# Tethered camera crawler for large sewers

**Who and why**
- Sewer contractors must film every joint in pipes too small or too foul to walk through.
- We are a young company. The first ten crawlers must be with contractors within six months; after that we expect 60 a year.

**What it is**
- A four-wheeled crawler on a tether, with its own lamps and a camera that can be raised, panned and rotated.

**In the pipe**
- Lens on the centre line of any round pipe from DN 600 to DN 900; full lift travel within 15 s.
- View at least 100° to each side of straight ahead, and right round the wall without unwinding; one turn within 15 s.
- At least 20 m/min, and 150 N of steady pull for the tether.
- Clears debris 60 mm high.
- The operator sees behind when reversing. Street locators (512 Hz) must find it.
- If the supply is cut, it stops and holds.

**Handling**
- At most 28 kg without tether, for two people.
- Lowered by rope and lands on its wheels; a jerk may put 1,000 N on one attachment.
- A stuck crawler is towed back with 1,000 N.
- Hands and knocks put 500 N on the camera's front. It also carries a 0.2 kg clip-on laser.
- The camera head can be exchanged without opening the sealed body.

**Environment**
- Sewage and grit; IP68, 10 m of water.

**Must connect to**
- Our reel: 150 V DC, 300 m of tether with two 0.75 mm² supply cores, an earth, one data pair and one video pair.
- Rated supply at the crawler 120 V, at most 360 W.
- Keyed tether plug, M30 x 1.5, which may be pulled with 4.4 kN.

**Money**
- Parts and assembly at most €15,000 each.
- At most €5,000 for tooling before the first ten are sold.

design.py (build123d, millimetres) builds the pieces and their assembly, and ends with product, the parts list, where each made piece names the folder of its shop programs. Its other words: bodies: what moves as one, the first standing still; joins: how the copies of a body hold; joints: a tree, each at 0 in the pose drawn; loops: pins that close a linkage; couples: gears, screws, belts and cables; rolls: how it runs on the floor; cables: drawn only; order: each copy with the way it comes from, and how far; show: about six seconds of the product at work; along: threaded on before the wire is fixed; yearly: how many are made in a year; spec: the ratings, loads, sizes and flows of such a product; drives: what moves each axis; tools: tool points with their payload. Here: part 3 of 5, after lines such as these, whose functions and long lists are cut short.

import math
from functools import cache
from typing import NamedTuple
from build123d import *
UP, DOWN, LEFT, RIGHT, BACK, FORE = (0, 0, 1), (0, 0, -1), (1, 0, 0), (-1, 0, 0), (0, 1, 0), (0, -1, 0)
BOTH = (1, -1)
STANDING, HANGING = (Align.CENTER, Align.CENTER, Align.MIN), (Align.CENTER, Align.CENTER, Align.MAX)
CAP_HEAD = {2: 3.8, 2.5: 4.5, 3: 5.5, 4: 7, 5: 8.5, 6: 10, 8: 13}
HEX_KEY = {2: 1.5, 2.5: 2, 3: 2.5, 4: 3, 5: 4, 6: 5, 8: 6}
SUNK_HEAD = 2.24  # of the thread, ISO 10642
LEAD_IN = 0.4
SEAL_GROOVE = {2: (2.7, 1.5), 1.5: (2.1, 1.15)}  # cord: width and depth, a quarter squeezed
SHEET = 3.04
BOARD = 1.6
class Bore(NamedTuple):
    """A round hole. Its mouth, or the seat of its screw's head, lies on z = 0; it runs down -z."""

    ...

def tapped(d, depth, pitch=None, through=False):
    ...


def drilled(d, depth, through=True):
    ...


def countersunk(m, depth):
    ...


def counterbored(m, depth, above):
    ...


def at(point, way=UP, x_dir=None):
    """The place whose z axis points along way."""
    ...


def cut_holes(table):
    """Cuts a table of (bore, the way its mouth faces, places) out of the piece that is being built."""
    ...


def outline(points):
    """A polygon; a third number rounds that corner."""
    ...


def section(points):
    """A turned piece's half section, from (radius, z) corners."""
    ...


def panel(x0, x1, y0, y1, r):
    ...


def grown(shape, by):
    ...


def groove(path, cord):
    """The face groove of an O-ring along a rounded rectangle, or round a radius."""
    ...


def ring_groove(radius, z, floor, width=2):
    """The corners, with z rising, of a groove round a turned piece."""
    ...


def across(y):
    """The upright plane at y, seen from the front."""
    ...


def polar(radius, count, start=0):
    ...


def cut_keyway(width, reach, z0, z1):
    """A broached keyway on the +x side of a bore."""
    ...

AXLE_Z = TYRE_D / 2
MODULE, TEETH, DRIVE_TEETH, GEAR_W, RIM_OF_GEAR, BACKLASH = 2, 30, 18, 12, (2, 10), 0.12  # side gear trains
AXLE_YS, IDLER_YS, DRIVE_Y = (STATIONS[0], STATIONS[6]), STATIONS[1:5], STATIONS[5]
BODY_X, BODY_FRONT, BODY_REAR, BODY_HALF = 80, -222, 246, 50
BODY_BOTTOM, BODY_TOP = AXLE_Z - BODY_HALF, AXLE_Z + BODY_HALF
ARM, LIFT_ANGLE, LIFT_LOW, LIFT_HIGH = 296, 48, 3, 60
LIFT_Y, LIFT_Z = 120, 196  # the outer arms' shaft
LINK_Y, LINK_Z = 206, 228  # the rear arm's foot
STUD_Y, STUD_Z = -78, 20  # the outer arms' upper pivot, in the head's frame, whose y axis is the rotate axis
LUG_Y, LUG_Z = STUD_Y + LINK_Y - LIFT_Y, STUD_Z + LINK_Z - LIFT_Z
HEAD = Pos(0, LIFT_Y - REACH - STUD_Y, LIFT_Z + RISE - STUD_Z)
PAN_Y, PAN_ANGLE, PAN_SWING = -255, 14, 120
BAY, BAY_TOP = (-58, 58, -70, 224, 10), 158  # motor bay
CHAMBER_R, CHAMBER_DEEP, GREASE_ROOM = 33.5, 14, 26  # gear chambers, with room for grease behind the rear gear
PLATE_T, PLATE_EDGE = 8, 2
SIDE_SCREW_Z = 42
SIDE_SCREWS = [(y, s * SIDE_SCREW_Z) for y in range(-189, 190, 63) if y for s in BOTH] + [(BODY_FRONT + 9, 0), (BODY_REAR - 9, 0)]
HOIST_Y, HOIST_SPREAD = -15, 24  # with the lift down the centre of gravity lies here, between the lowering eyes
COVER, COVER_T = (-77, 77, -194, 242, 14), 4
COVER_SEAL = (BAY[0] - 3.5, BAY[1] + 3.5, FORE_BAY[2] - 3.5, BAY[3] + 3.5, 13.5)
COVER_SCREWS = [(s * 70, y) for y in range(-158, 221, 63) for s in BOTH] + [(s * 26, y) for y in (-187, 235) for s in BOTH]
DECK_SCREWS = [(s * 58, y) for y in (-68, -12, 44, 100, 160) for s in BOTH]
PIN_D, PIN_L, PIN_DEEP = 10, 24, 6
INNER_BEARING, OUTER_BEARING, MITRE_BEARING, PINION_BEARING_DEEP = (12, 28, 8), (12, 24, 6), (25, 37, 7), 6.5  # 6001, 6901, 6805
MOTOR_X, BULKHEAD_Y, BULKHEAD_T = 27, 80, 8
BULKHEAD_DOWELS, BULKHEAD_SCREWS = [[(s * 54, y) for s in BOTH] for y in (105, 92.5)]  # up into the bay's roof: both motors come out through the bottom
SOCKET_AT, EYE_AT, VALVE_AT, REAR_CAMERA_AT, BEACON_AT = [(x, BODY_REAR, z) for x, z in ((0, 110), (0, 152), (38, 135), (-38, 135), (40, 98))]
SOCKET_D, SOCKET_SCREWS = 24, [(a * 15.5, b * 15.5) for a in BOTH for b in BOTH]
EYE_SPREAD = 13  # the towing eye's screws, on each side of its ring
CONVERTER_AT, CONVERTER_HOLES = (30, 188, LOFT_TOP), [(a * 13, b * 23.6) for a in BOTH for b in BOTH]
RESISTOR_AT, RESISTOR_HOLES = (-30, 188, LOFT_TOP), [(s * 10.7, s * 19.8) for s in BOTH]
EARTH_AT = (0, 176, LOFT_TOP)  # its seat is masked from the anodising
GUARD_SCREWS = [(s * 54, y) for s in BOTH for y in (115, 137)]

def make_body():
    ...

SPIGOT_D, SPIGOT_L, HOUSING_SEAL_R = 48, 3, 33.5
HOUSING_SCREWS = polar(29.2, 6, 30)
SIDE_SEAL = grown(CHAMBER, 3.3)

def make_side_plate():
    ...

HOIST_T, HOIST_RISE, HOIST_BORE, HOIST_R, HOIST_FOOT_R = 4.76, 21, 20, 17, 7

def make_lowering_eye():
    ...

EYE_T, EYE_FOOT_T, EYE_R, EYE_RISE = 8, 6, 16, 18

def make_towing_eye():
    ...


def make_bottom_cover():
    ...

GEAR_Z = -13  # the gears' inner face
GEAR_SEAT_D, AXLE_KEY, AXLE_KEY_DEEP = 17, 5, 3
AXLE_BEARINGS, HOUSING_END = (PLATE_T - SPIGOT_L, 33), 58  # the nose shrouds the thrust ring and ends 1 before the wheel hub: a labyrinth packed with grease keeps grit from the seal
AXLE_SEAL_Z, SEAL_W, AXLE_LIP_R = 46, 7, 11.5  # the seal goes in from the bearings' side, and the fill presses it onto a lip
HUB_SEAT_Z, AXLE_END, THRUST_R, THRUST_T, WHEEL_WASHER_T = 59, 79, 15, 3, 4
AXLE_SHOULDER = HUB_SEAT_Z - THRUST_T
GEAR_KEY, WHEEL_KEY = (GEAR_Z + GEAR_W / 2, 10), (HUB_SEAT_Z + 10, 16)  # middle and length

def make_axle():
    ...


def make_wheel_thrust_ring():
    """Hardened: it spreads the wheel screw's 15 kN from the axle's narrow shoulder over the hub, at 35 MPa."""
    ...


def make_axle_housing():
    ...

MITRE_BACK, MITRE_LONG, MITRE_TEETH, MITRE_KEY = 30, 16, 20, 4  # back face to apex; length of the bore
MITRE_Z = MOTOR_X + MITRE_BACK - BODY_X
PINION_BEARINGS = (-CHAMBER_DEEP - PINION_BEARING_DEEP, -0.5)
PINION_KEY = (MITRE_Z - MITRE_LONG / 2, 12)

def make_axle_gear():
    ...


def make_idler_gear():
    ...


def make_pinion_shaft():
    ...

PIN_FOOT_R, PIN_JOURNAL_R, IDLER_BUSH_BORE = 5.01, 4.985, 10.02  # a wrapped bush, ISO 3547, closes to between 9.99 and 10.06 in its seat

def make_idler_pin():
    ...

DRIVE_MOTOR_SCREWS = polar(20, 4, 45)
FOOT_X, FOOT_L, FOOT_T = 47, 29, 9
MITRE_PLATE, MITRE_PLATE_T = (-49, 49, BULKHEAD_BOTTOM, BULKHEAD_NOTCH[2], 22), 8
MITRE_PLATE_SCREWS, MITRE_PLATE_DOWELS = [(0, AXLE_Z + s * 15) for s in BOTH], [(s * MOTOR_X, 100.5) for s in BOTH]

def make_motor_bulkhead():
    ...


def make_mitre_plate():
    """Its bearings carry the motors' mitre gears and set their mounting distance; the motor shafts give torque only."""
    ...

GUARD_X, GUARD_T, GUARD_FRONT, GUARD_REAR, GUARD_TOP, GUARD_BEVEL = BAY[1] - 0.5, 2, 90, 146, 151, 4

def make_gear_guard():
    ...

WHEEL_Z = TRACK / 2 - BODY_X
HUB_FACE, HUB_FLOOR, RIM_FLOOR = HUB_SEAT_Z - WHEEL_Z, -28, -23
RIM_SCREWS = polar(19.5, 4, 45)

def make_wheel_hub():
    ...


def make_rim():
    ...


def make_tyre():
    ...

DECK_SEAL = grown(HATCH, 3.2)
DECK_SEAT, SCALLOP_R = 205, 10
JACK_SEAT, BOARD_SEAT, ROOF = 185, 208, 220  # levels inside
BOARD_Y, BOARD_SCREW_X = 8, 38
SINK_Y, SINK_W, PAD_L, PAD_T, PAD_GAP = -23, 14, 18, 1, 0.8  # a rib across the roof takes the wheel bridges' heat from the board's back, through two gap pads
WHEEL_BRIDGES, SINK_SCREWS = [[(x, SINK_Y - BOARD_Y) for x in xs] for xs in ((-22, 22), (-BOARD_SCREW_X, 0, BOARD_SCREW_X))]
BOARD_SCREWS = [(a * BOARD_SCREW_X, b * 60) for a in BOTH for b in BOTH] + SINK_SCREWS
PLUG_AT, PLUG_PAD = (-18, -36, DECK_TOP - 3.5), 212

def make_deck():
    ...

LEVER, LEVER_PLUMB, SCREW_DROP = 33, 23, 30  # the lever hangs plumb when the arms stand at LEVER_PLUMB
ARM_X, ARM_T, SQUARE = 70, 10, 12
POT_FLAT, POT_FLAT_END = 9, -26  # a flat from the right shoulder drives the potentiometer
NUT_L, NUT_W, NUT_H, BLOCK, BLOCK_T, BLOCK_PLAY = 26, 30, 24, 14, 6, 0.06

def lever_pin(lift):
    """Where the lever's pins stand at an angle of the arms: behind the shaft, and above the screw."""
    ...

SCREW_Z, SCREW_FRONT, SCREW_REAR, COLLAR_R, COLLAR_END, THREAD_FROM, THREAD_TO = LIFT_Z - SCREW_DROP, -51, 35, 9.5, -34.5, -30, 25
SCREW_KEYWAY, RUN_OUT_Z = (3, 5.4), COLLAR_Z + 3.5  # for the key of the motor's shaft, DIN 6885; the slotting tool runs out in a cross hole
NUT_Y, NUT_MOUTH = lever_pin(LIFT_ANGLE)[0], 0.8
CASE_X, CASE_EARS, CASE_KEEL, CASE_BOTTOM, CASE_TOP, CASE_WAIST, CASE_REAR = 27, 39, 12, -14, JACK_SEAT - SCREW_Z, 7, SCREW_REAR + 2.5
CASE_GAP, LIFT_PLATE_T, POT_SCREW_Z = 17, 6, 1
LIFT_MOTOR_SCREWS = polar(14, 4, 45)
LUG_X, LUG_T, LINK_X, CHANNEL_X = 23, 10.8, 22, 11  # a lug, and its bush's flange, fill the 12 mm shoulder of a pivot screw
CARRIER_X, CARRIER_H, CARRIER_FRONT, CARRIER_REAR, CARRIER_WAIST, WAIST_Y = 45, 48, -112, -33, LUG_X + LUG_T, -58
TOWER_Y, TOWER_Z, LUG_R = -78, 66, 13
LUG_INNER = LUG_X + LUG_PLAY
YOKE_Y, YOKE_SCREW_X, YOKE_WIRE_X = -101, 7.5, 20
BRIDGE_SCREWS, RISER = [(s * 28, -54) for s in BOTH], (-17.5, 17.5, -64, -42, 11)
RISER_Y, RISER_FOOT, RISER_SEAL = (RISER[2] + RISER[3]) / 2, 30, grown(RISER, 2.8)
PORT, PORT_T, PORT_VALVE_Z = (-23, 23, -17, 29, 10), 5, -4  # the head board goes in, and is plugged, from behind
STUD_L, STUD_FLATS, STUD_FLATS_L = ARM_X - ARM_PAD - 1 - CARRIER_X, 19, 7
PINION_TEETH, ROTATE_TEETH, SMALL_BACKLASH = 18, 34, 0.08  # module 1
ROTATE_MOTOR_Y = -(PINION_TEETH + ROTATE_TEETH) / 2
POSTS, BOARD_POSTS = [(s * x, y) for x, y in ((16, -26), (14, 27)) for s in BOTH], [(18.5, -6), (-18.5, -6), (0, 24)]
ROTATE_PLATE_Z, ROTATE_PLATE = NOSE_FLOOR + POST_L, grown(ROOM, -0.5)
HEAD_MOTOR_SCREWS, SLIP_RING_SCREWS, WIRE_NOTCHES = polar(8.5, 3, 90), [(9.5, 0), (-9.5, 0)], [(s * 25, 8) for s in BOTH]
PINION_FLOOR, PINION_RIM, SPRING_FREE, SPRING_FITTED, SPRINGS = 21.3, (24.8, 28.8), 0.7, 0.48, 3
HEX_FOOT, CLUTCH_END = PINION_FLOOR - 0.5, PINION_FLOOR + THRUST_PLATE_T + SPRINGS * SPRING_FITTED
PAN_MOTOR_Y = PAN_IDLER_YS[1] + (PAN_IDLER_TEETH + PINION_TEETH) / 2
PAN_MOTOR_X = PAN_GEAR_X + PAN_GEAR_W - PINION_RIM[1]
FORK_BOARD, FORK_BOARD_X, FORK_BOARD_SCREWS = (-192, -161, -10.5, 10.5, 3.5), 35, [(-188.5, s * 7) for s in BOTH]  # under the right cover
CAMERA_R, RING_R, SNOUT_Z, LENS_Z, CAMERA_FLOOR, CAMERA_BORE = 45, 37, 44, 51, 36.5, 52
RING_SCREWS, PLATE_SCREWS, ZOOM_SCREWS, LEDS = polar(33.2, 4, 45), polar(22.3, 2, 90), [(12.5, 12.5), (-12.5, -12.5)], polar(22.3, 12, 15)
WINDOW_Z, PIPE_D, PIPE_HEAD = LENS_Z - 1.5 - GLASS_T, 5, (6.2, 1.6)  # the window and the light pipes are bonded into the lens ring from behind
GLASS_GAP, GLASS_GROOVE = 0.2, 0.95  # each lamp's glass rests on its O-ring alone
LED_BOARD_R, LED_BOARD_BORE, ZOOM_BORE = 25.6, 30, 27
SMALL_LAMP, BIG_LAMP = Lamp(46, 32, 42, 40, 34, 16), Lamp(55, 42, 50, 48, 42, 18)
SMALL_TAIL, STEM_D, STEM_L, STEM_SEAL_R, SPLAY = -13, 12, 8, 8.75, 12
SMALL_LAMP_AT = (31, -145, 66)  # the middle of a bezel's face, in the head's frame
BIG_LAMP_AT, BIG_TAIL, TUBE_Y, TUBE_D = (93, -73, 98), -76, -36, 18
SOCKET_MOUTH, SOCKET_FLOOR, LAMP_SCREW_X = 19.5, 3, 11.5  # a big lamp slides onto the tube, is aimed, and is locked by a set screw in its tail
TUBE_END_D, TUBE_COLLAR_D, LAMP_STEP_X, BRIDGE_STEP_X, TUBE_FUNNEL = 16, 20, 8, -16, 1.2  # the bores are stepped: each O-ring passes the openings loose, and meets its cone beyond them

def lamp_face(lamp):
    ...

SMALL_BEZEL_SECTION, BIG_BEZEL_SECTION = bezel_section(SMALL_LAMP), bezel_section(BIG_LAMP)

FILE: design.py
def make_small_bezel():
    with BuildPart() as bezel:
        revolve(section(SMALL_BEZEL_SECTION), Axis.Z)
    return bezel.part


def make_big_bezel():
    with BuildPart() as bezel:
        revolve(section(BIG_BEZEL_SECTION), Axis.Z)
    return bezel.part


# The yoke stands on z = 0; x and y are the head's.
YOKE_X, YOKE_H, YOKE_REAR, YOKE_SEAT, YOKE_LAMP_Z = 38, 32, -91, 24, SMALL_LAMP_AT[2] - CARRIER_H
SPLAY_SIN, SPLAY_COS = math.sin(math.radians(SPLAY)), math.cos(math.radians(SPLAY))
STEM_X, STEM_Y = SMALL_LAMP_AT[0] - (lamp_face(SMALL_LAMP) - SMALL_TAIL) * SPLAY_SIN, SMALL_LAMP_AT[1] + (lamp_face(SMALL_LAMP) - SMALL_TAIL) * SPLAY_COS
YOKE_HOLES = [
    (counterbored(4, YOKE_SEAT, YOKE_H - YOKE_SEAT), UP, [(s * YOKE_SCREW_X, YOKE_Y, YOKE_SEAT) for s in BOTH]),
    (drilled(5, YOKE_LAMP_Z, False), DOWN, [(s * YOKE_WIRE_X, YOKE_Y, 0) for s in BOTH]),
    (Bore("milled", 9.2, SEAL_GROOVE[1.5][1]), DOWN, [(s * YOKE_WIRE_X, YOKE_Y, 0) for s in BOTH]),
    *[(tapped(STEM_D, 11, 1), (s * SPLAY_SIN, -SPLAY_COS, 0), [(s * STEM_X, STEM_Y, YOKE_LAMP_Z)]) for s in BOTH],
]


def make_lamp_yoke():
    front = lambda x: STEM_Y + (x - STEM_X) * SPLAY_SIN / SPLAY_COS
    with BuildPart() as yoke:
        extrude(outline([(0, front(0)), (YOKE_X, front(YOKE_X), 2), (YOKE_X, YOKE_REAR, 8), (-YOKE_X, YOKE_REAR, 8), (-YOKE_X, front(YOKE_X), 2)]), amount=YOKE_H)
        cut_holes(YOKE_HOLES)
    return yoke.part


# The bridge is drawn in the head's frame.
BRIDGE_X, BRIDGE_FRONT, BRIDGE_REAR, BRIDGE_TOP, BRIDGE_SEAT, TUBE_Z, TUBE_SCREW_X = 47, -75, -20, 116, TOWER_Z + 40, BIG_LAMP_AT[2], -38
RISER_TOP, BRIDGE_EDGE = TUBE_Z - 1, 2
BRIDGE_VIEW = [(BRIDGE_FRONT, TOWER_Z), (BRIDGE_REAR - 13, TOWER_Z), (BRIDGE_REAR, TOWER_Z + 16, 6), (BRIDGE_REAR, BRIDGE_TOP, 10), (-50, BRIDGE_TOP, 14), (BRIDGE_FRONT, 90, 10)]
BRIDGE_HOLES = [
    (Bore("bored", TUBE_COLLAR_D, BRIDGE_X - BRIDGE_STEP_X, funnel=TUBE_COLLAR_D + TUBE_FUNNEL), LEFT, [(BRIDGE_X, TUBE_Y, TUBE_Z)]),
    (Bore("reamed", TUBE_D, BRIDGE_X + BRIDGE_STEP_X, True, funnel=TUBE_D + TUBE_FUNNEL), LEFT, [(BRIDGE_STEP_X, TUBE_Y, TUBE_Z)]),
    (counterbored(5, BRIDGE_SEAT - TOWER_Z, BRIDGE_TOP - BRIDGE_SEAT), UP, [(x, y, BRIDGE_SEAT) for x, y in BRIDGE_SCREWS]),
    (tapped(5, 10, through=True), BACK, [(TUBE_SCREW_X, BRIDGE_REAR, TUBE_Z)]),
]


def make_lamp_bridge():
    with BuildPart() as bridge:
        extrude(Plane.YZ * outline(BRIDGE_VIEW), amount=BRIDGE_X, both=True)
        chamfer(bridge.faces().filter_by(Axis.X).edges(), BRIDGE_EDGE)
        extrude(Plane.XY.offset(TOWER_Z) * panel(*RISER), amount=RISER_TOP - TOWER_Z, mode=Mode.SUBTRACT)
        extrude(Plane.XY.offset(TOWER_Z) * groove(RISER_SEAL, 1.5), amount=SEAL_GROOVE[1.5][1], mode=Mode.SUBTRACT)
        cut_holes(BRIDGE_HOLES)
    return bridge.part


TUBE_END, TUBE_BORE, TUBE_NECK, TUBE_COLLAR, TUBE_SEAL_X = BIG_LAMP_AT[0] - SOCKET_FLOOR, 10, 8.5, (18, BRIDGE_X - 1), 28
TUBE_SEALS = [(-TUBE_SEAL_X, TUBE_D), (TUBE_SEAL_X, TUBE_COLLAR_D), *[(s * (TUBE_END - 2.5), TUBE_END_D) for s in BOTH]]  # level and bore; every set screw stands on their wet side
TUBE_GROOVES = [(z, d / 2 - SEAL_GROOVE[1.5][1]) for z, d in TUBE_SEALS]
TUBE_R, TUBE_COLLAR_R, TUBE_END_R = [d / 2 - 0.02 for d in (TUBE_D, TUBE_COLLAR_D, TUBE_END_D)]
TUBE_STEP = BIG_LAMP_AT[0] - LAMP_STEP_X - 0.2
TUBE_TIP = [*ring_groove(TUBE_R, BIG_LAMP_AT[0] - LAMP_SCREW_X, TUBE_NECK, 4.2), (TUBE_R, TUBE_STEP), (TUBE_END_R, TUBE_STEP), *ring_groove(TUBE_END_R, *TUBE_GROOVES[2]),
            (TUBE_END_R, TUBE_END - 0.5), (TUBE_END_R - 0.3, TUBE_END), (TUBE_BORE / 2 + 0.5, TUBE_END), (TUBE_BORE / 2, TUBE_END - 0.5)]
TUBE_SECTION = [*ring_groove(TUBE_R, *TUBE_GROOVES[0]), (TUBE_R, TUBE_COLLAR[0] - 2), (TUBE_COLLAR_R, TUBE_COLLAR[0]), *ring_groove(TUBE_COLLAR_R, *TUBE_GROOVES[1]),
                (TUBE_COLLAR_R, TUBE_COLLAR[1] - 1), (TUBE_R, TUBE_COLLAR[1]), *TUBE_TIP, *[(r, -z) for r, z in reversed(TUBE_TIP)]]
TUBE_HOLES = [(drilled(8, TUBE_D / 2 - 1), LEFT, [(TUBE_D / 2, 0, 0)])]


def make_lamp_tube():
    with BuildPart() as tube:
        revolve(section(TUBE_SECTION), Axis.Z)
        cut_holes(TUBE_HOLES)
    return tube.part


# ---------------------------------------------------------------- tether socket

SOCKET_FLANGE, SOCKET_END, SOCKET_FLATS, SOCKET_FLANGE_R, SOCKET_STEP = 8, 24, 44, 29, 4  # four screws in the flange take the tether's pull and the coupling nut's torque
SOCKET_SPIGOT_R, SOCKET_SPIGOT_L, SOCKET_GROOVE = SOCKET_D / 2 - 0.03, 10, (-5.5, SOCKET_D / 2 - SEAL_GROOVE[2][1])  # the spigot's O-ring: level and floor
SOCKET_KEYWAY, SOCKET_KEY_Z = (0, 11.3, -2.1, 2.1, 2.1), 7  # it clocks the insert, and the plug before its contacts meet
SOCKET_KEY, SOCKET_SEAL_Z, SOCKET_SEAL_R, PLUG_SEAL = grown(SOCKET_KEYWAY, -0.1), 18, 11.5, (20.5, 10.35)  # the plug's O-ring: level and floor
SOCKET_SECTION = [(7, -SOCKET_SPIGOT_L), (11.4, -SOCKET_SPIGOT_L), (SOCKET_SPIGOT_R, 1 - SOCKET_SPIGOT_L), *ring_groove(SOCKET_SPIGOT_R, *SOCKET_GROOVE, SEAL_GROOVE[2][0]), (SOCKET_SPIGOT_R, 0),
                  (SOCKET_FLANGE_R, 0), (SOCKET_FLANGE_R, SOCKET_FLANGE), (13.9, SOCKET_FLANGE), (13.9, SOCKET_FLANGE + 3), (15, SOCKET_FLANGE + 3), (15, SOCKET_END - 1),
                  (14, SOCKET_END), (SOCKET_SEAL_R + 0.5, SOCKET_END), (SOCKET_SEAL_R, SOCKET_END - 1.4), (SOCKET_SEAL_R, SOCKET_SEAL_Z), (10.4, SOCKET_SEAL_Z), (10, SOCKET_SEAL_Z - 0.4), (10, SOCKET_STEP), (7, SOCKET_STEP)]
SOCKET_HOLES = [(countersunk(5, SOCKET_FLANGE), UP, [(x, y, SOCKET_FLANGE) for x, y in SOCKET_SCREWS])]


def make_tether_socket():
    with BuildPart() as socket:
        revolve(section(SOCKET_SECTION), Axis.Z)
        Box(SOCKET_FLATS, SOCKET_FLATS, 3 * SOCKET_END, mode=Mode.INTERSECT)
        extrude(Plane.XY.offset(SOCKET_KEY_Z) * panel(*SOCKET_KEYWAY), amount=SOCKET_END, mode=Mode.SUBTRACT)
        cut_holes(SOCKET_HOLES)
    return socket.part


# ---------------------------------------------------------------- boards

MAIN_BOARD, HEAD_BOARD = (-44, 44, -68, 68, 5), (-22, 22, -14, 28, 9)
MAIN_PLUGS = {"supply": (-35, 42), "tether": (-36, 24), "head": (34, 42), "beacon": (36, 26), "rear camera": (36, 13), "height": (24, 58), "left": (WHEEL_BRIDGES[0][0], -55), "right": (WHEEL_BRIDGES[1][0], -55),
              "lift": (0, -53), "resistor": (-38, -9.5)}
LAMP_PLUGS = {f"{hand} {lamp}": (-s * 18.3, y) for hand, s in zip(("left", "right"), BOTH) for lamp, y in (("upper lamp", 2), ("lower lamp", 8.5), ("big lamp", 15))}  # their plugs pass the 5 mm wire ways
HEAD_PLUGS = {"body": (0, 16), "slip ring": (0, -3), "rotate": (5, -10), "index": (-6.5, -10), **LAMP_PLUGS}  # all face the carrier's port
FORK_PLUGS = {"motor ways": (-167.5, -6.8), "pan": (-179.5, -6.8), "camera ways": (-167.5, 6.8), "zoom": (-180, 6.8), "ring": (-178, 0), "index": (-186.5, 0)}


def plain_board(shape, screws, hole):
    with BuildPart() as board:
        with BuildSketch():
            add(panel(*shape))
            with Locations(*screws):
                Circle(hole / 2, mode=Mode.SUBTRACT)
        extrude(amount=BOARD)
    return board.part


def make_main_board():
    return plain_board(MAIN_BOARD, BOARD_SCREWS, 3.2)


def make_head_board():
    return plain_board(HEAD_BOARD, BOARD_POSTS, 3.2)


def make_fork_board():
    return plain_board(FORK_BOARD, FORK_BOARD_SCREWS, 2.2)


def make_led_board():
    with BuildPart() as board:
        with BuildSketch():
            Circle(LED_BOARD_R)
            Circle(LED_BOARD_BORE / 2, mode=Mode.SUBTRACT)
            with Locations(*PLATE_SCREWS):
                Circle(1.1, mode=Mode.SUBTRACT)
        extrude(amount=BOARD)
    return board.part


# ---------------------------------------------------------------- bought parts


def cut_socket(across_flats, top, depth):
    with BuildSketch(Plane.XY.offset(top)) as flat:
        RegularPolygon(across_flats / 2, 6, major_radius=False)
    extrude(flat.sketch, amount=-depth, mode=Mode.SUBTRACT)


def shank(m, length):
    return [(0, -length), (0.39 * m, -length), (m / 2, 0.11 * m - length)]


@cache
def make_cap_screw(m, length):
    r = CAP_HEAD[m] / 2
    with BuildPart() as screw:
        revolve(section([*shank(m, length), (m / 2, 0), (r, 0), (r, 0.9 * m), (r - 0.1 * m, m), (0, m)]), Axis.Z)
        cut_socket(HEX_KEY[m], m, 0.55 * m)
    return screw.part


@cache
def make_sunk_screw(m, length):
    r = SUNK_HEAD * m / 2
    with BuildPart() as screw:
        revolve(section([*shank(m, length), (m / 2, m / 2 - r), (r, 0), (0, 0)]), Axis.Z)
        cut_socket({2.5: 1.5, 3: 2, 4: 2.5, 5: 3}[m], 0, 0.44 * m)
    return screw.part


@cache
def make_set_screw(m, length):
    with BuildPart() as screw:
        revolve(section([*shank(m, length), (m / 2, 0), (0, 0)]), Axis.Z)
        cut_socket(m / 2, 0, 0.48 * m)
    return screw.part


def make_button_screw():
    with BuildPart() as screw:
        revolve(section([*shank(6, 12), (3, 0), (5.25, 0), (5.25, 0.6), (4, 2.4, 4), (2.4, 3.3), (0, 3.3)]), Axis.Z)
        cut_socket(4, 3.3, 2.1)
    return screw.part


def make_shoulder_screw():
    with BuildPart() as screw:
        revolve(section([*shank(6, 11), (3, -2.6), (2.3, -2.6), (2.3, 0), (3.99, 0), (3.99, 12), (6.5, 12), (6.5, 17), (6, 17.5), (0, 17.5)]), Axis.Z)
        cut_socket(4, 17.5, 3.3)
    return screw.part


@cache
def make_ring(bore, outside, length):
    with BuildPart() as ring:
        Cylinder(outside / 2, length, align=STANDING)
        Cylinder(bore / 2, length, align=STANDING, mode=Mode.SUBTRACT)
    return ring.part


@cache
def make_pin(d, length):
    with BuildPart() as pin:
        Cylinder(d / 2, length, align=STANDING)
        chamfer(pin.edges().filter_by(GeomType.CIRCLE), 0.4)
    return pin.part


def make_pull_dowel():
    with BuildPart() as dowel:
        add(make_pin(4, 16))
        Cylinder(1.25, 6, align=STANDING, mode=Mode.SUBTRACT)
    return dowel.part


@cache
def make_bearing_ring(bore, outside, width, inner):
    split = bore / 2 + 0.16 * (outside - bore)
    r0, r1 = (bore / 2, split) if inner else (split + 0.3, outside / 2)
    with BuildPart() as ring:
        add(make_ring(2 * r0, 2 * r1, width))
        chamfer(ring.edges().filter_by(GeomType.CIRCLE).group_by(SortBy.RADIUS)[0 if inner else -1], 0.3)
    return ring.part


def make_thrust_ring(bore, outside, width, p, inner):
    """A ring of a crossed roller or angular contact bearing that parts at the radius p; rollers or balls are one ridge on the inner ring"""
    r0, r1, mid, h = bore / 2, outside / 2, width / 2, 2.1
    if inner:
        points = [(r0 + 0.4, 0), (p - 0.25, 0), (p - 0.25, mid - h), (p, mid - h), (p + h, mid), (p, mid + h), (p - 0.25, mid + h), (p - 0.25, width), (r0 + 0.4, width), (r0, width - 0.4), (r0, 0.4)]
    else:
        points = [(p + 0.25, 0), (r1 - 0.4, 0), (r1, 0.4), (r1, width - 0.4), (r1 - 0.4, width), (p + 0.25, width), (p + 0.25, mid + h), (p + 0.25 + h, mid), (p + 0.25, mid - h)]
    with BuildPart() as ring:
        revolve(section(points), Axis.Z)
    return ring.part


@cache
def make_shaft_seal(shaft, outside, width=SEAL_W):
    """The air side lies on z = 0; the sealing lip presses 0.3 into the shaft, and the dust lip touches it."""
    r, h = shaft / 2, (outside - shaft) / 2
    ring = [(0.93, 0), (1, 0.1), (1, 0.9), (0.93, 1), (0.76, 1), (0.72, 0.95), (0.72, 0.28)]
    lip = [(0.3, 0.28), (0.36, 0.6), (0.36, 0.88), (0.23, 0.95), (-0.04, 0.72), (0.2, 0.28), (0, 0.1), (0, 0.04), (0.22, 0)]
    with BuildPart() as seal:
        revolve(section([(r + a * h, b * width) for a, b in ring] + [(r + a * width, b * width) for a, b in lip]), Axis.Z)
    return seal.part


@cache
def make_o_ring(path, cord):
    """Lies about z = 0, along a rounded rectangle or round a radius."""
    with BuildPart() as ring:
        if isinstance(path, tuple):
            line = panel(*path).face().outer_wire()
            add(Solid.sweep(Face(Wire.make_circle(cord / 2, Plane(line @ 0, z_dir=line % 0))), line))
        else:
            Torus(path, cord / 2)
    return ring.part


@cache
def make_key(width, length):
    """Parallel key, form A. It lies in a keyseat on the +x side of a shaft, its underside on x = 0."""
    with BuildPart() as key:
        with BuildSketch(Plane.YZ):
            SlotOverall(length, width, rotation=90)
        extrude(amount=width)
    return key.part


@cache
def make_circlip(groove_d, thickness, wide, lug):
    inner = groove_d / 2
    with BuildPart() as clip:
        with BuildSketch():
            with Locations((0, 0.2 * wide)):
                Circle(inner + 0.8 * wide)
            with Locations((-3.4, -0.6 * inner), (3.4, -0.6 * inner)):
                Rectangle(3.4, inner + lug, align=(Align.CENTER, Align.MAX))
            Circle(inner + lug, mode=Mode.INTERSECT)
            Circle(inner, mode=Mode.SUBTRACT)
            Rectangle(3.4, inner + 2 * lug, align=(Align.CENTER, Align.MAX), mode=Mode.SUBTRACT)
            with Locations((-3.4, 2.5 - inner - lug), (3.4, 2.5 - inner - lug)):
                Circle(0.85, mode=Mode.SUBTRACT)
        extrude(amount=thickness)
    return clip.part


def make_flanged_bush():
    with BuildPart() as bush:
        revolve(section([(4.02, -9), (4.6, -9), (5, -8.2), (5, 0), (7.5, 0), (7.5, 1), (4.02, 1)]), Axis.Z)
    return bush.part


def make_disc_spring():
    with BuildPart() as spring:
        revolve(section([(5, 0), (5, 0.4), (2.6, SPRING_FREE), (2.6, SPRING_FREE - 0.4)]), Axis.Z)
    return spring.part


@cache
def make_standoff(length):
    with BuildPart() as post:
        with BuildSketch():
            RegularPolygon(2.75, 6, major_radius=False)
        extrude(amount=length)
        Cylinder(1.5, 6, align=HANGING)
        with Locations((0, 0, length)):
            Cylinder(1.5, 7, align=HANGING, mode=Mode.SUBTRACT)
    return post.part


class Motor(NamedTuple):
    """A planetary gear motor with its encoder. Its face lies on z = 0, and the shaft points to +z."""

    d: float
    gearbox: float
    can: float
    encoder: float
    boss: tuple
    screws: tuple
    thread: tuple
    shaft: tuple  # diameter, length, and the length of its flat
    key: tuple = ()  # or its key: width, length, depth of the seat, and middle


MOTOR_MITRE_Z = DRIVE_Y - MITRE_BACK - BULKHEAD_Y
DRIVE_MOTOR = Motor(52, 56, 56, 16, (26, 3), tuple(DRIVE_MOTOR_SCREWS), (5, 10), (12, 25.5, 0), (MITRE_KEY, 12, 2.5, MOTOR_MITRE_Z + MITRE_LONG / 2))
LIFT_MOTOR = Motor(36, 39.5, 57, 30, (22, 2.5), tuple(LIFT_MOTOR_SCREWS), (3, 7), (8, 20, 0), (SCREW_KEYWAY[0], 12, 1.8, 12))
HEAD_MOTOR = Motor(22, 24, 22, 5, (9, 2), tuple(HEAD_MOTOR_SCREWS), (2, 4), (4, 12, 8))


def shaft_foot(m, play=0):
    """The half section of the last planet carrier, which holds the shaft in its gearbox."""
    d = m.shaft[0]
    return [(0, -8), (d + play, -8), (d + play, -5), (d / 2 + play, -5)]


@cache
def make_motor(m):
    r, neck, end = m.d / 2, -m.gearbox - m.can, -m.gearbox - m.can - m.encoder
    with BuildPart() as motor:
        revolve(section([(0, end), (0.9 * r, end, 1), (0.9 * r, neck), (r - 0.3, neck), (r - 0.3, -m.gearbox), (r, -m.gearbox), (r, -0.4), (r - 0.4, 0), (m.boss[0] / 2, 0), (m.boss[0] / 2, m.boss[1]),
                         (m.shaft[0] / 2 + 0.05, m.boss[1]), *reversed(shaft_foot(m, 0.05))]), Axis.Z)
        with Locations(*m.screws):
            Cylinder(m.thread[0] / 2, m.thread[1], align=HANGING, mode=Mode.SUBTRACT)
    return motor.part


@cache
def make_motor_shaft(m):
    d, length, flat = m.shaft
    with BuildPart() as shaft:
        revolve(section([*shaft_foot(m), (d / 2, length - 0.4), (d / 2 - 0.4, length), (0, length)]), Axis.Z)
        if flat:
            with Locations((7 * d / 8, 0, length)):
                Box(d, d, flat, align=HANGING, mode=Mode.SUBTRACT)
        else:
            width, long, deep, z = m.key
            add(Pos(d / 2 - deep, 0, z) * make_key(width, long))
    return shaft.part


MITRE_SCREW_Z, MITRE_HUB, MITRE_SHOULDER = 3, 12.506, BULKHEAD_T + MITRE_PLATE_T - MOTOR_MITRE_Z

def make_mitre_gear():
    """Straight bevel teeth of 45 degrees. The back lies on z = 0, the apex on the axis; tooth, keyway and set screw lie toward +x."""
    cone, face = MODULE * MITRE_TEETH / math.sqrt(2), 9
    toe, apex = 1 - face / cone, Vector(0, 0, MITRE_BACK)
    along, out = Vector(1, 0, -1).normalized(), Vector(1, 0, 1).normalized()
    spot = lambda height, side=0, k=1: apex + (along * cone + out * height + Vector(0, side, 0)) * k
    involute = lambda r: math.tan(a := math.acos(min(cone * math.cos(math.radians(20)) / r, 1))) - a
    half = lambda r: (math.pi * MODULE / 2 - 0.25) / (2 * cone) + involute(cone) - involute(r)
    flank = [((r := cone + h * MODULE) * math.cos(half(r)) - cone, r * math.sin(half(r))) for h in (-1.5, -0.8, -0.3, 0.2, 0.6, 1)]
    ends = [Wire.make_polygon([spot(h, w, k) for h, w in flank] + [spot(h, -w, k) for h, w in reversed(flank)]) for k in (0.999, toe + 0.001)]
    rz = lambda p: (p.X, p.Z)
    root = -1.25 * MODULE
    hub = [(6, 0), (MITRE_HUB - LEAD_IN, 0), (MITRE_HUB, LEAD_IN), (MITRE_HUB, MITRE_SHOULDER), (14, MITRE_SHOULDER), (14, spot(-2.5 * MODULE).Z)]
    with BuildPart() as gear:
        revolve(section([*hub, rz(spot(-2.5 * MODULE)), rz(spot(root)), rz(spot(root, 0, toe)), (10.5, MITRE_LONG - 2), (6, MITRE_LONG - 2)]), Axis.Z)
        add(make_ring(12, 21, MITRE_LONG))
        cut_keyway(MITRE_KEY, 7.8, 0, MITRE_LONG)
        cut_holes([(tapped(4, 6, through=True), LEFT, [(MITRE_HUB, 0, MITRE_SCREW_Z)])])
        tooth = Solid.make_loft(ends, True)
        add([Rot(0, 0, 360 * k / MITRE_TEETH) * tooth for k in range(MITRE_TEETH)], clean=False)
    return gear.part


POT_T, POT_DROP = 8, SCREW_DROP - POT_SCREW_Z


def make_potentiometer():
    with BuildPart() as case:
        Cylinder(16, POT_T, align=STANDING)
        extrude(panel(-5, 5, -POT_DROP - 5, 0, 5), amount=2)
        Cylinder(12.05, POT_T, align=STANDING, mode=Mode.SUBTRACT)
        with Locations((0, -POT_DROP)):
            Cylinder(1.7, 2, align=STANDING, mode=Mode.SUBTRACT)
    return case.part


def make_potentiometer_rotor():
    with BuildPart() as rotor:
        with BuildSketch():
            Circle(12)
            Circle(9.97, mode=Mode.SUBTRACT)
            with Locations((POT_FLAT, 0)):
                Rectangle(1.5, 9, align=(Align.MIN, Align.CENTER))
        extrude(amount=POT_T)
    return rotor.part


def make_thin_nut():
    with BuildPart() as nut:
        add_hexagon(8, 0, 2.5)
        Cylinder(2.5, 2.5, align=STANDING, mode=Mode.SUBTRACT)
    return nut.part


def make_slip_ring():
    """The flange lies from z = 0 to -2 on the plate; the rotor leaves toward -z."""
    with BuildPart() as case:
        revolve(section([(0, 10), (6.2, 10), (6.2, 0), (12.5, 0), (12.5, -2), (6.2, -2), (6.2, -13), (4.05, -13), (4.05, -6), (0, -6)]), Axis.Z)
        with Locations(*SLIP_RING_SCREWS):
            Cylinder(1.4, 2, align=HANGING, mode=Mode.SUBTRACT)
    return case.part


def make_slip_ring_rotor():
    with BuildPart() as rotor:
        with Locations((0, 0, -6)):
            Cylinder(3.98, 16, align=HANGING)
    return rotor.part


def make_zoom_module():
    """The front of its case lies on z = 0."""
    with BuildPart() as module:
        extrude(panel(-16, 16, -16, 16, 3), amount=-52)
        revolve(section([(0, 0), (13.3, 0), (13.3, 6.8), (11.5, 6.8), (10.5, 3), (0, 3)]), Axis.Z)
        with Locations(*ZOOM_SCREWS):
            Cylinder(1.25, 6, align=HANGING, mode=Mode.SUBTRACT)
    return module.part


def make_zoom_lens():
    with BuildPart() as lens:
        revolve(section([(0, 3), (10.4, 3), (10.4, 4), (4, 6, 12), (0, 6)]), Axis.Z)
    return lens.part


def make_light_pipe():
    with BuildPart() as pipe:
        Cylinder(PIPE_D / 2, LENS_Z - SNOUT_Z, align=STANDING)
        Cylinder(PIPE_HEAD[0] / 2, PIPE_HEAD[1], align=HANGING)
    return pipe.part


def make_led_module():
    with BuildPart() as module:
        add(make_ring(3.5, 20, BOARD))
        with Locations((0, 0, BOARD)), PolarLocations(4.6, 3):
            Box(3.45, 3.45, 0.7, align=STANDING)
            Cylinder(1.4, 1.9, align=STANDING)
    return module.part


@cache
def make_reflector(lamp):
    r, top = lamp.cup / 2 - 0.05, lamp.deep
    with BuildPart() as reflector:
        revolve(section([(7.5, BOARD), (9, BOARD), (0.86 * r, 0.5 * top, 14), (r, top - 2), (r, top), (r - 1, top), (0.8 * r, 0.5 * top + 0.3, 14)]), Axis.Z)
    return reflector.part


@cache
def make_disc(d, thickness):
    with BuildPart() as disc:
        Cylinder(d / 2, thickness, align=STANDING)
    return disc.part


def add_hexagon(across_flats, z0, z1):
    with BuildSketch(Plane.XY.offset(z0)) as flat:
        RegularPolygon(across_flats / 2, 6, major_radius=False)
    extrude(flat.sketch, amount=z1 - z0)


# Circular connectors M12 x 1, IEC 61076-2-101; z runs outward from the wall. Their contacts are left out
M12_ROOT, M12_HEX, M12_FLOOR, M12_MOUTH, M12_NUT, M12_END, M12_R, PIGTAIL_D, ARM_CABLE_D = -8, 4, 6, 13, 22, 46, 7.3, 4, 6


@cache
def make_panel_socket(male):
    """It screws into an M16 hole on its own O-ring, and is potted: the wall stays tight with no plug in it."""
    front = [(6, M12_HEX), (6, M12_MOUTH), (0, M12_MOUTH)] if male else [(7.5, M12_HEX), (7.5, M12_MOUTH), (6, M12_MOUTH), (6, M12_FLOOR), (0, M12_FLOOR)]
    with BuildPart() as socket:
        revolve(section([(0, M12_ROOT), (7.2, M12_ROOT), (8, M12_ROOT + 0.8), (8, M12_HEX), *front]), Axis.Z)
        add_hexagon(18, 0, M12_HEX)
    return socket.part


M12_SPIGOT = [(0, M12_FLOOR), (6, M12_FLOOR), (6, M12_MOUTH + 0.5)]


def make_cable_plug(male):
    front = [*M12_SPIGOT, (M12_R, M12_MOUTH + 0.5)] if male else [(0, M12_MOUTH), (6, M12_MOUTH), (6, M12_FLOOR), (M12_R, M12_FLOOR)]
    bore = ARM_CABLE_D / 2 + 0.05
    with BuildPart() as plug:
        revolve(section([*front, *ring_groove(M12_R, M12_NUT, 5.5, 1), (M12_R, M12_END - 14), (4.5, M12_END), (bore, M12_END), (bore, M12_NUT + 6), (0, M12_NUT + 6)]), Axis.Z)
    return plug.part


def make_screw_plug():
    with BuildPart() as plug:
        revolve(section([*shank(10, 8), (5, 0), (7, 0), (7, 3), (0, 3)]), Axis.Z)
        cut_socket(5, 3, 5)
    return plug.part


def make_fill_valve():
    with BuildPart() as valve:
        revolve(section([*shank(10, 9), (5, 0), (3.8, 0), (3.8, 10), (5, 10), (5, 22, 1.5), (0, 22)]), Axis.Z)
        add_hexagon(14, 0, 6)
    return valve.part


def make_rear_camera():
    with BuildPart() as camera:
        revolve(section([(0, -20), (7, -20), (7, -12), (8, -12), (8, 0), (9.5, 0), (9.5, 14, 1), (6.5, 14), (5.5, 12), (0, 12)]), Axis.Z)
        add_hexagon(21, 0, 6)
    return camera.part


def make_contact_insert():
    with BuildPart() as insert:
        revolve(section([(0, -8), (6.9, -8), (6.9, SOCKET_STEP), (9.95, SOCKET_STEP), (9.95, 12), (0, 12)]), Axis.Z)
        extrude(Plane.XY.offset(12) * panel(*SOCKET_KEY), amount=-4.5)
        with Locations((0, 0, -8)), Locations((0, 0), *polar(4.2, 6)):
            Cylinder(0.9, 5, align=HANGING)  # solder cups; the middle one is the earth
    return insert.part


PLUG_END = 150


def make_tether_plug():
    """Coupling nut, potted barrel that anchors the aramid braid, and ribbed bend guard."""
    ribs = [p for k in range(8) for p in ((9 - k / 2, 72 + 9 * k), (9 - k / 2, 78 + 9 * k), (7.8 - k * 0.45, 78 + 9 * k), (7.8 - k * 0.45, 81 + 9 * k))]
    spigot = [(0, 12), (9.9, 12), (9.9, SOCKET_SEAL_Z + 0.3), (SOCKET_SEAL_R - 0.05, SOCKET_SEAL_Z + 0.3), *ring_groove(SOCKET_SEAL_R - 0.05, *PLUG_SEAL), (SOCKET_SEAL_R - 0.05, SOCKET_END)]
    with BuildPart() as plug:
        revolve(section([*spigot, (15, SOCKET_END), (15, 10), (18, 10), (18, 32, 2), (13, 32), (13, 60), (10, 72), *ribs, (4.5, PLUG_END), (3.55, PLUG_END), (3.55, 60), (0, 60)]), Axis.Z)
        extrude(Plane.XY.offset(12) * panel(*SOCKET_KEY), amount=7)
    return plug.part


def make_gap_pad():
    with BuildPart() as pad:
        Box(PAD_L, SINK_W, PAD_T, align=STANDING)
    return pad.part


def make_converter():
    with BuildPart() as brick:
        extrude(panel(-18.4, 18.4, -29, 29, 2), amount=12.7)
        with Locations(*CONVERTER_HOLES):
            Cylinder(1.7, 12.7, align=STANDING, mode=Mode.SUBTRACT)
        with Locations(*[(x, s * 25.4, 12.7) for x in (-7.6, 0, 7.6) for s in BOTH]):
            Cylinder(0.75, 5, align=STANDING)
    return brick.part


BEACON_R, BEACON_END = 13, 44


def make_beacon():
    """The coil lies in a plastic pod outside the hull, which would screen it. It plugs into a sealed socket, and ends short of the rear tyres and the tether plug's barrel."""
    with BuildPart() as beacon:
        revolve(section([*M12_SPIGOT, (BEACON_R, M12_MOUTH + 0.5, 1), (BEACON_R, BEACON_END, 4), (0, BEACON_END)]), Axis.Z)
    return beacon.part


RESISTOR_H, RESISTOR_TAG = 15, 32


def make_brake_resistor():
    with BuildPart() as resistor:
        extrude(panel(-7.1, 7.1, -24.5, 24.5, 0.5), amount=RESISTOR_H)
        with Locations(*RESISTOR_HOLES):
            Box(7.4, 9, 2.5, align=STANDING)
            Cylinder(1.6, 2.5, align=STANDING, mode=Mode.SUBTRACT)
        with Locations(Location((0, 0, RESISTOR_H / 2), (90, 0, 0))):
            Cylinder(1.2, 2 * RESISTOR_TAG)
    return resistor.part


TERMINAL_T, TERMINAL_L, TERMINAL_BARREL = 0.8, 14, 3.4


def make_ring_terminal():
    with BuildPart() as terminal:
        with BuildSketch():
            Circle(4)
            Rectangle(TERMINAL_BARREL, TERMINAL_L, align=(Align.CENTER, Align.MAX))
            Circle(2.15, mode=Mode.SUBTRACT)
        extrude(amount=TERMINAL_T)
        with BuildSketch(across(-TERMINAL_L)), Locations((0, TERMINAL_BARREL / 2)):
            RectangleRounded(TERMINAL_BARREL, TERMINAL_BARREL, 1.2)
            Circle(TERMINAL_BARREL / 2 - 0.9, mode=Mode.SUBTRACT)
        extrude(amount=-5)
    return terminal.part


# ---------------------------------------------------------------- places

SIN, COS = math.sin(math.radians(LIFT_ANGLE)), math.cos(math.radians(LIFT_ANGLE))
FLIP = Rot(180, 0, 0)
HALF_TOOTH = 180 / TEETH
SIDES = [at((s * BODY_X, 0, AXLE_Z), (s, 0, 0)) for s in BOTH]
HOISTS = [at((s * (BODY_X + PLATE_T), HOIST_Y, AXLE_Z + SIDE_SCREW_Z), (s, 0, 0), (0, s, 0)) for s in BOTH]
AXLES = [side * Pos(y, 0) for side in SIDES for y in AXLE_YS]
WHEELS = [axle * Pos(0, 0, WHEEL_Z) for axle in AXLES]
IDLERS = [side * Pos(y, 0) * Rot(0, 0, HALF_TOOTH * (k % 2 == 0)) for side in SIDES for k, y in enumerate(IDLER_YS)]
PINIONS = [side * Pos(DRIVE_Y, 0) * Rot(0, 0, -90 * s) for s, side in zip(BOTH, SIDES)]
MOTORS = [at((s * MOTOR_X, BULKHEAD_Y, AXLE_Z), BACK) for s in BOTH]
MESH = math.radians(180 / MITRE_TEETH)
MOTOR_SHAFTS = [at((s * MOTOR_X, BULKHEAD_Y, AXLE_Z), BACK, (s * math.cos(MESH), 0, -math.sin(MESH))) for s in BOTH]
MITRES = [p * Pos(0, 0, MITRE_Z) * FLIP for p in PINIONS] + [m * Pos(0, 0, MOTOR_MITRE_Z) for m in MOTOR_SHAFTS]
MITRE_SEAT = at((0, BULKHEAD_Y + BULKHEAD_T, 0), BACK, RIGHT)
LIFT = at((0, LIFT_Y, LIFT_Z), LEFT, (0, -COS, SIN))
LINK = at((0, LINK_Y, LINK_Z), RIGHT, (0, -COS, SIN))
ARMS = [LIFT * turn * Pos(0, 0, ARM_X) for turn in (Pos(), FLIP)]
CHEEKS = [at((s * LUG_X, LINK_Y, LINK_Z), (s, 0, 0), (0, s, 0)) for s in BOTH]
SHAFT = LIFT * Rot(0, 0, LEVER_PLUMB)
JACK = at((0, LIFT_Y, SCREW_Z), BACK, DOWN)
LEVER_PINS = Pos(0, LIFT_Y + NUT_Y, SCREW_Z + lever_pin(LIFT_ANGLE)[1])
BLOCKS = [LEVER_PINS * at((s * (NUT_W / 2 - BLOCK_T + 0.1), 0, 0), (s, 0, 0)) for s in BOTH]
LIFT_PLATE = at((0, LIFT_Y + SCREW_FRONT - LIFT_PLATE_T, SCREW_Z), BACK, RIGHT)
POT = at((-CASE_X, LIFT_Y, LIFT_Z), RIGHT, FORE)
MAIN = Pos(0, BOARD_Y, BOARD_SEAT) * Rot(0, 180, 0)
ROTOR = HEAD * at((0, 0, 0), BACK, RIGHT)
STUDS = [HEAD * at((s * CARRIER_X, STUD_Y, STUD_Z), (s, 0, 0)) for s in BOTH]
PORT_AT = ROTOR * Pos(0, 0, CARRIER_REAR)
PIVOTS = [*[c * Pos(0, 0, -1) for c in CHEEKS], *[HEAD * at((s * LINK_X, LUG_Y, LUG_Z), (s, 0, 0)) for s in BOTH], *[stud * Pos(0, 0, STUD_L) for stud in STUDS]]
PIVOT_BUSHES = [*CHEEKS, *[HEAD * at((s * LUG_INNER, LUG_Y, LUG_Z), (s, 0, 0)) for s in BOTH], *[stud * Pos(0, 0, STUD_L + 1) for stud in STUDS]]
PAN_SIDE = HEAD * at((0, 0, 0), LEFT)
PRONGS = [HEAD * at((0, 0, 0), (s, 0, 0)) for s in BOTH]
PAN_PLATE_AT = PAN_SIDE * Pos(PAN_MOTOR_Y, 0, PAN_MOTOR_X)
FORK_BOARD_AT = PRONGS[1] * Pos(0, 0, FORK_BOARD_X)
HEAD_MOTORS = [ROTOR * Pos(0, ROTATE_MOTOR_Y, ROTATE_PLATE_Z + SHEET) * FLIP, PAN_PLATE_AT * Rot(0, 0, -90)]
CLUTCHES = [HEAD_MOTORS[0] * Rot(0, 0, 90), PAN_PLATE_AT * Rot(0, 0, 180 / PINION_TEETH + 40)]
SPRING_STACK = [Pos(0, 0, CLUTCH_END - (SPRINGS - k - k % 2) * SPRING_FITTED) * Rot(180 * k, 0, 0) for k in range(SPRINGS)]
LOOK = (0, -math.cos(math.radians(PAN_ANGLE)), math.sin(math.radians(PAN_ANGLE)))
CAMERA = HEAD * at((0, PAN_Y, 0), LOOK)
YOKES = [HEAD * turn * Pos(0, 0, CARRIER_H) for turn in (Pos(), Rot(0, 180, 0))]
SMALL_LAMPS = [yoke * at((s * STEM_X, STEM_Y, YOKE_LAMP_Z), (s * SPLAY_SIN, -SPLAY_COS, 0), UP) * Pos(0, 0, -SMALL_TAIL) for yoke in YOKES for s in BOTH]
BIG_LAMPS = [HEAD * at((s * BIG_LAMP_AT[0], BIG_LAMP_AT[1] + lamp_face(BIG_LAMP), TUBE_Z), FORE, (-s, 0, 0)) for s in BOTH]
TUBE = HEAD * at((0, TUBE_Y, TUBE_Z), LEFT, FORE) * Rot(0, 0, 25)
SOCKET = at(SOCKET_AT, BACK)
BODY_PORT, HEAD_PORT, BEACON_PORT = Pos(0, LINK_Y, BODY_TOP), HEAD * at((0, CARRIER_REAR, LUG_Z), BACK, UP), at(BEACON_AT, BACK)
SEAL_2, SEAL_15 = 1 - SEAL_GROOVE[2][1], 0.75 - SEAL_GROOVE[1.5][1]  # the middle of a cord, above the face that has its groove
GLASS_SEAL = 0.75 - GLASS_GROOVE
SIDEWAYS = Rot(0, 90, 0)  # turns a set screw toward +x

if __name__ == "__main__":
    cap, sunk, grub, o_ring = make_cap_screw, make_sunk_screw, make_set_screw, make_o_ring
    many = lambda places, piece: [place * piece for place in places]
    spread = lambda frames, points, z=0, turn=Pos(): [frame * Pos(p[0], p[1], z) * turn for frame in frames for p in points]
    along = lambda frames, *heights: [frame * Pos(0, 0, z) for frame in frames for z in heights]
    moved = lambda frames, by: [frame * by for frame in frames]
    assembly = Compound(children=[
        Pos() * make_body(),  # Body-1
        Pos(0, 0, BODY_BOTTOM) * make_bottom_cover(),  # Bottom cover-1
        Pos(0, 0, BODY_BOTTOM + SEAL_2) * o_ring(COVER_SEAL, 2),  # Bottom seal-1
        *many(spread([Pos()], COVER_SCREWS, BODY_BOTTOM - COVER_T, FLIP), sunk(4, 10)),  # Bottom screw
        *many(SIDES, make_side_plate()),  # Side plate
        *many(along(SIDES, -SEAL_2), o_ring(SIDE_SEAL, 2)),  # Side seal
        *many(spread(SIDES, SIDE_SCREWS, PLATE_T), sunk(4, 16)),  # Side screw
        *many(HOISTS, make_lowering_eye()),  # Lowering eye
        *many(spread(HOISTS, [(s * HOIST_SPREAD, 0) for s in BOTH], HOIST_T), cap(5, 25)),  # Lowering eye screw
        *many(spread(HOISTS, [(s * HOIST_SPREAD, -2 * SIDE_SCREW_Z) for s in BOTH]), sunk(5, 20)),  # Lower side screw
        *many(AXLES, make_axle_housing()),  # Axle housing
        *many(along(AXLES, PLATE_T + SEAL_15), o_ring(HOUSING_SEAL_R, 1.5)),  # Housing seal
        *many(spread(AXLES, HOUSING_SCREWS, 0, FLIP), sunk(4, 16)),  # Housing screw
        *many(AXLES, make_axle()),  # Axle
        *many(along(AXLES, *AXLE_BEARINGS), make_bearing_ring(20, 42, 12, True)),  # Axle bearing inner
        *many(along(AXLES, *AXLE_BEARINGS), make_bearing_ring(20, 42, 12, False)),  # Axle bearing outer
        *many(moved(along(AXLES, AXLE_SEAL_Z + SEAL_W), FLIP), make_shaft_seal(20, 35)),  # Axle seal
        *many(moved(AXLES, Pos(GEAR_SEAT_D / 2 - AXLE_KEY_DEEP, 0, GEAR_KEY[0])), make_key(AXLE_KEY, GEAR_KEY[1])),  # Gear key
        *many(along(AXLES, GEAR_Z), make_axle_gear()),  # Axle gear
        *many(along(AXLES, GEAR_Z - 1), make_circlip(16.2, 1, 2.3, 3.8)),  # Axle circlip
        *many(moved(AXLES, Pos(GEAR_SEAT_D / 2 - AXLE_KEY_DEEP, 0, WHEEL_KEY[0])), make_key(AXLE_KEY, WHEEL_KEY[1])),  # Wheel key
        *many(along(AXLES, AXLE_SHOULDER), make_wheel_thrust_ring()),  # Wheel thrust ring
        *many(WHEELS, make_wheel_hub()),  # Wheel hub
        *many(WHEELS, make_tyre()),  # Tyre
        *many(WHEELS, make_rim()),  # Rim
        *many(spread(WHEELS, RIM_SCREWS, RIM_FLOOR), cap(5, 12)),  # Rim screw
        *many(along(WHEELS, HUB_FLOOR), make_ring(8.4, 23, WHEEL_WASHER_T)),  # Wheel washer
        *many(along(WHEELS, HUB_FLOOR + WHEEL_WASHER_T), cap(8, 20)),  # Wheel screw
        *many(along(IDLERS, -CHAMBER_DEEP - PIN_DEEP), make_idler_pin()),  # Idler pin
        *many(along(IDLERS, GEAR_Z), make_idler_gear()),  # Idler gear
        *many(along(IDLERS, GEAR_Z), make_ring(IDLER_BUSH_BORE, 12, GEAR_W)),  # Idler bush
        *many(PINIONS, make_pinion_shaft()),  # Pinion shaft
        *many(along(PINIONS, PINION_BEARINGS[0]), make_bearing_ring(*INNER_BEARING, True)),  # Inboard bearing inner
        *many(along(PINIONS, PINION_BEARINGS[0]), make_bearing_ring(*INNER_BEARING, False)),  # Inboard bearing outer
        *many(along(PINIONS, PINION_BEARINGS[1]), make_bearing_ring(*OUTER_BEARING, True)),  # Pinion bearing inner
        *many(along(PINIONS, PINION_BEARINGS[1]), make_bearing_ring(*OUTER_BEARING, False)),  # Pinion bearing outer
        *many(along(PINIONS, MITRE_Z), make_ring(12.1, 16, PINION_BEARINGS[0] - MITRE_Z)),  # Mitre spacer
        *many(moved(PINIONS, Pos(3.5, 0, PINION_KEY[0])), make_key(MITRE_KEY, PINION_KEY[1])),  # Mitre key
        *many(MITRES, make_mitre_gear()),  # Mitre gear
        *many(moved(MITRES[:2], Pos(MITRE_HUB, 0, MITRE_SCREW_Z) * SIDEWAYS), grub(4, 5)),  # Mitre set screw
        Pos(0, BULKHEAD_Y, 0) * make_motor_bulkhead(),  # Motor bulkhead-1
        *many(spread([Pos()], BULKHEAD_SCREWS, BAY_TOP - FOOT_T, FLIP), cap(4, 16)),  # Bulkhead screw
        *many(spread([Pos()], BULKHEAD_DOWELS, BAY_TOP - FOOT_T), make_pull_dowel()),  # Bulkhead dowel
        *many(MOTORS, make_motor(DRIVE_MOTOR)),  # Drive motor
        *many(MOTOR_SHAFTS, make_motor_shaft(DRIVE_MOTOR)),  # Drive motor shaft
        *many(spread(MOTORS, DRIVE_MOTOR_SCREWS, BULKHEAD_T), sunk(5, 16)),  # Drive motor screw
        Pos(0, BULKHEAD_Y + BULKHEAD_T, 0) * make_mitre_plate(),  # Mitre plate-1
        *many(spread([MITRE_SEAT], MITRE_PLATE_DOWELS, -6), make_pin(4, 12)),  # Mitre plate dowel
        *many(spread([MITRE_SEAT], MITRE_PLATE_SCREWS, MITRE_PLATE_T), cap(4, 14)),  # Mitre plate screw
        *many(along(MITRES[2:], MITRE_SHOULDER - MITRE_BEARING[2]), make_bearing_ring(*MITRE_BEARING, True)),  # Mitre bearing inner
        *many(along(MITRES[2:], MITRE_SHOULDER - MITRE_BEARING[2]), make_bearing_ring(*MITRE_BEARING, False)),  # Mitre bearing outer
        Pos() * make_gear_guard(),  # Gear guard-1
        *many(spread([Pos()], GUARD_SCREWS, GUARD_TOP - GUARD_T, FLIP), cap(3, 16)),  # Guard screw
        at(CONVERTER_AT, DOWN) * make_converter(),  # Converter-1
        *many(spread([at(CONVERTER_AT, DOWN)], CONVERTER_HOLES, 12.7), cap(3, 18)),  # Converter screw
        at(RESISTOR_AT, DOWN) * make_brake_resistor(),  # Brake resistor-1
        *many(spread([at(RESISTOR_AT, DOWN)], RESISTOR_HOLES, 2.5), cap(3, 8)),  # Resistor screw
        at(EARTH_AT, DOWN) * make_ring_terminal(),  # Earth terminal-1
        at(EARTH_AT, DOWN) * Pos(0, 0, TERMINAL_T) * make_ring(4.3, 8, 0.5),  # Earth washer-1
        at(EARTH_AT, DOWN) * Pos(0, 0, TERMINAL_T + 0.5) * cap(4, 8),  # Earth screw-1
        BEACON_PORT * make_panel_socket(False),  # Beacon socket-1
        BEACON_PORT * make_beacon(),  # Beacon-1
        SOCKET * make_tether_socket(),  # Tether socket-1
        SOCKET * Pos(0, 0, SOCKET_GROOVE[0]) * o_ring(SOCKET_GROOVE[1] + 1, 2),  # Socket seal-1
        *many(spread([SOCKET], SOCKET_SCREWS, SOCKET_FLANGE), sunk(5, 20)),  # Socket screw
        SOCKET * make_contact_insert(),  # Contact insert-1
        SOCKET * make_tether_plug(),  # Tether plug-1
        SOCKET * Pos(0, 0, PLUG_SEAL[0]) * o_ring(PLUG_SEAL[1] + 0.75, 1.5),  # Plug seal-1
        at(EYE_AT, BACK) * make_towing_eye(),  # Towing eye-1
        *many(spread([at(EYE_AT, BACK)], [(s * EYE_SPREAD, 0) for s in BOTH], EYE_FOOT_T), cap(5, 16)),  # Towing eye screw
        *many([at(VALVE_AT, BACK), PORT_AT * Pos(0, PORT_VALVE_Z, PORT_T)], make_fill_valve()),  # Fill valve
        at(REAR_CAMERA_AT, BACK) * make_rear_camera(),  # Rear camera-1
        BODY_PORT * make_panel_socket(False),  # Body socket-1
        BODY_PORT * make_cable_plug(True),  # Body plug-1
        HEAD_PORT * make_panel_socket(True),  # Head socket-1
        HEAD_PORT * make_cable_plug(False),  # Head plug-1
        Pos() * make_deck(),  # Deck-1
        Pos(0, 0, BODY_TOP - SEAL_2) * o_ring(DECK_SEAL, 2),  # Deck seal-1
        *many(spread([Pos()], DECK_SCREWS, DECK_SEAT), cap(4, 40)),  # Deck screw
        Pos(PLUG_AT) * make_screw_plug(),  # Vent plug-1
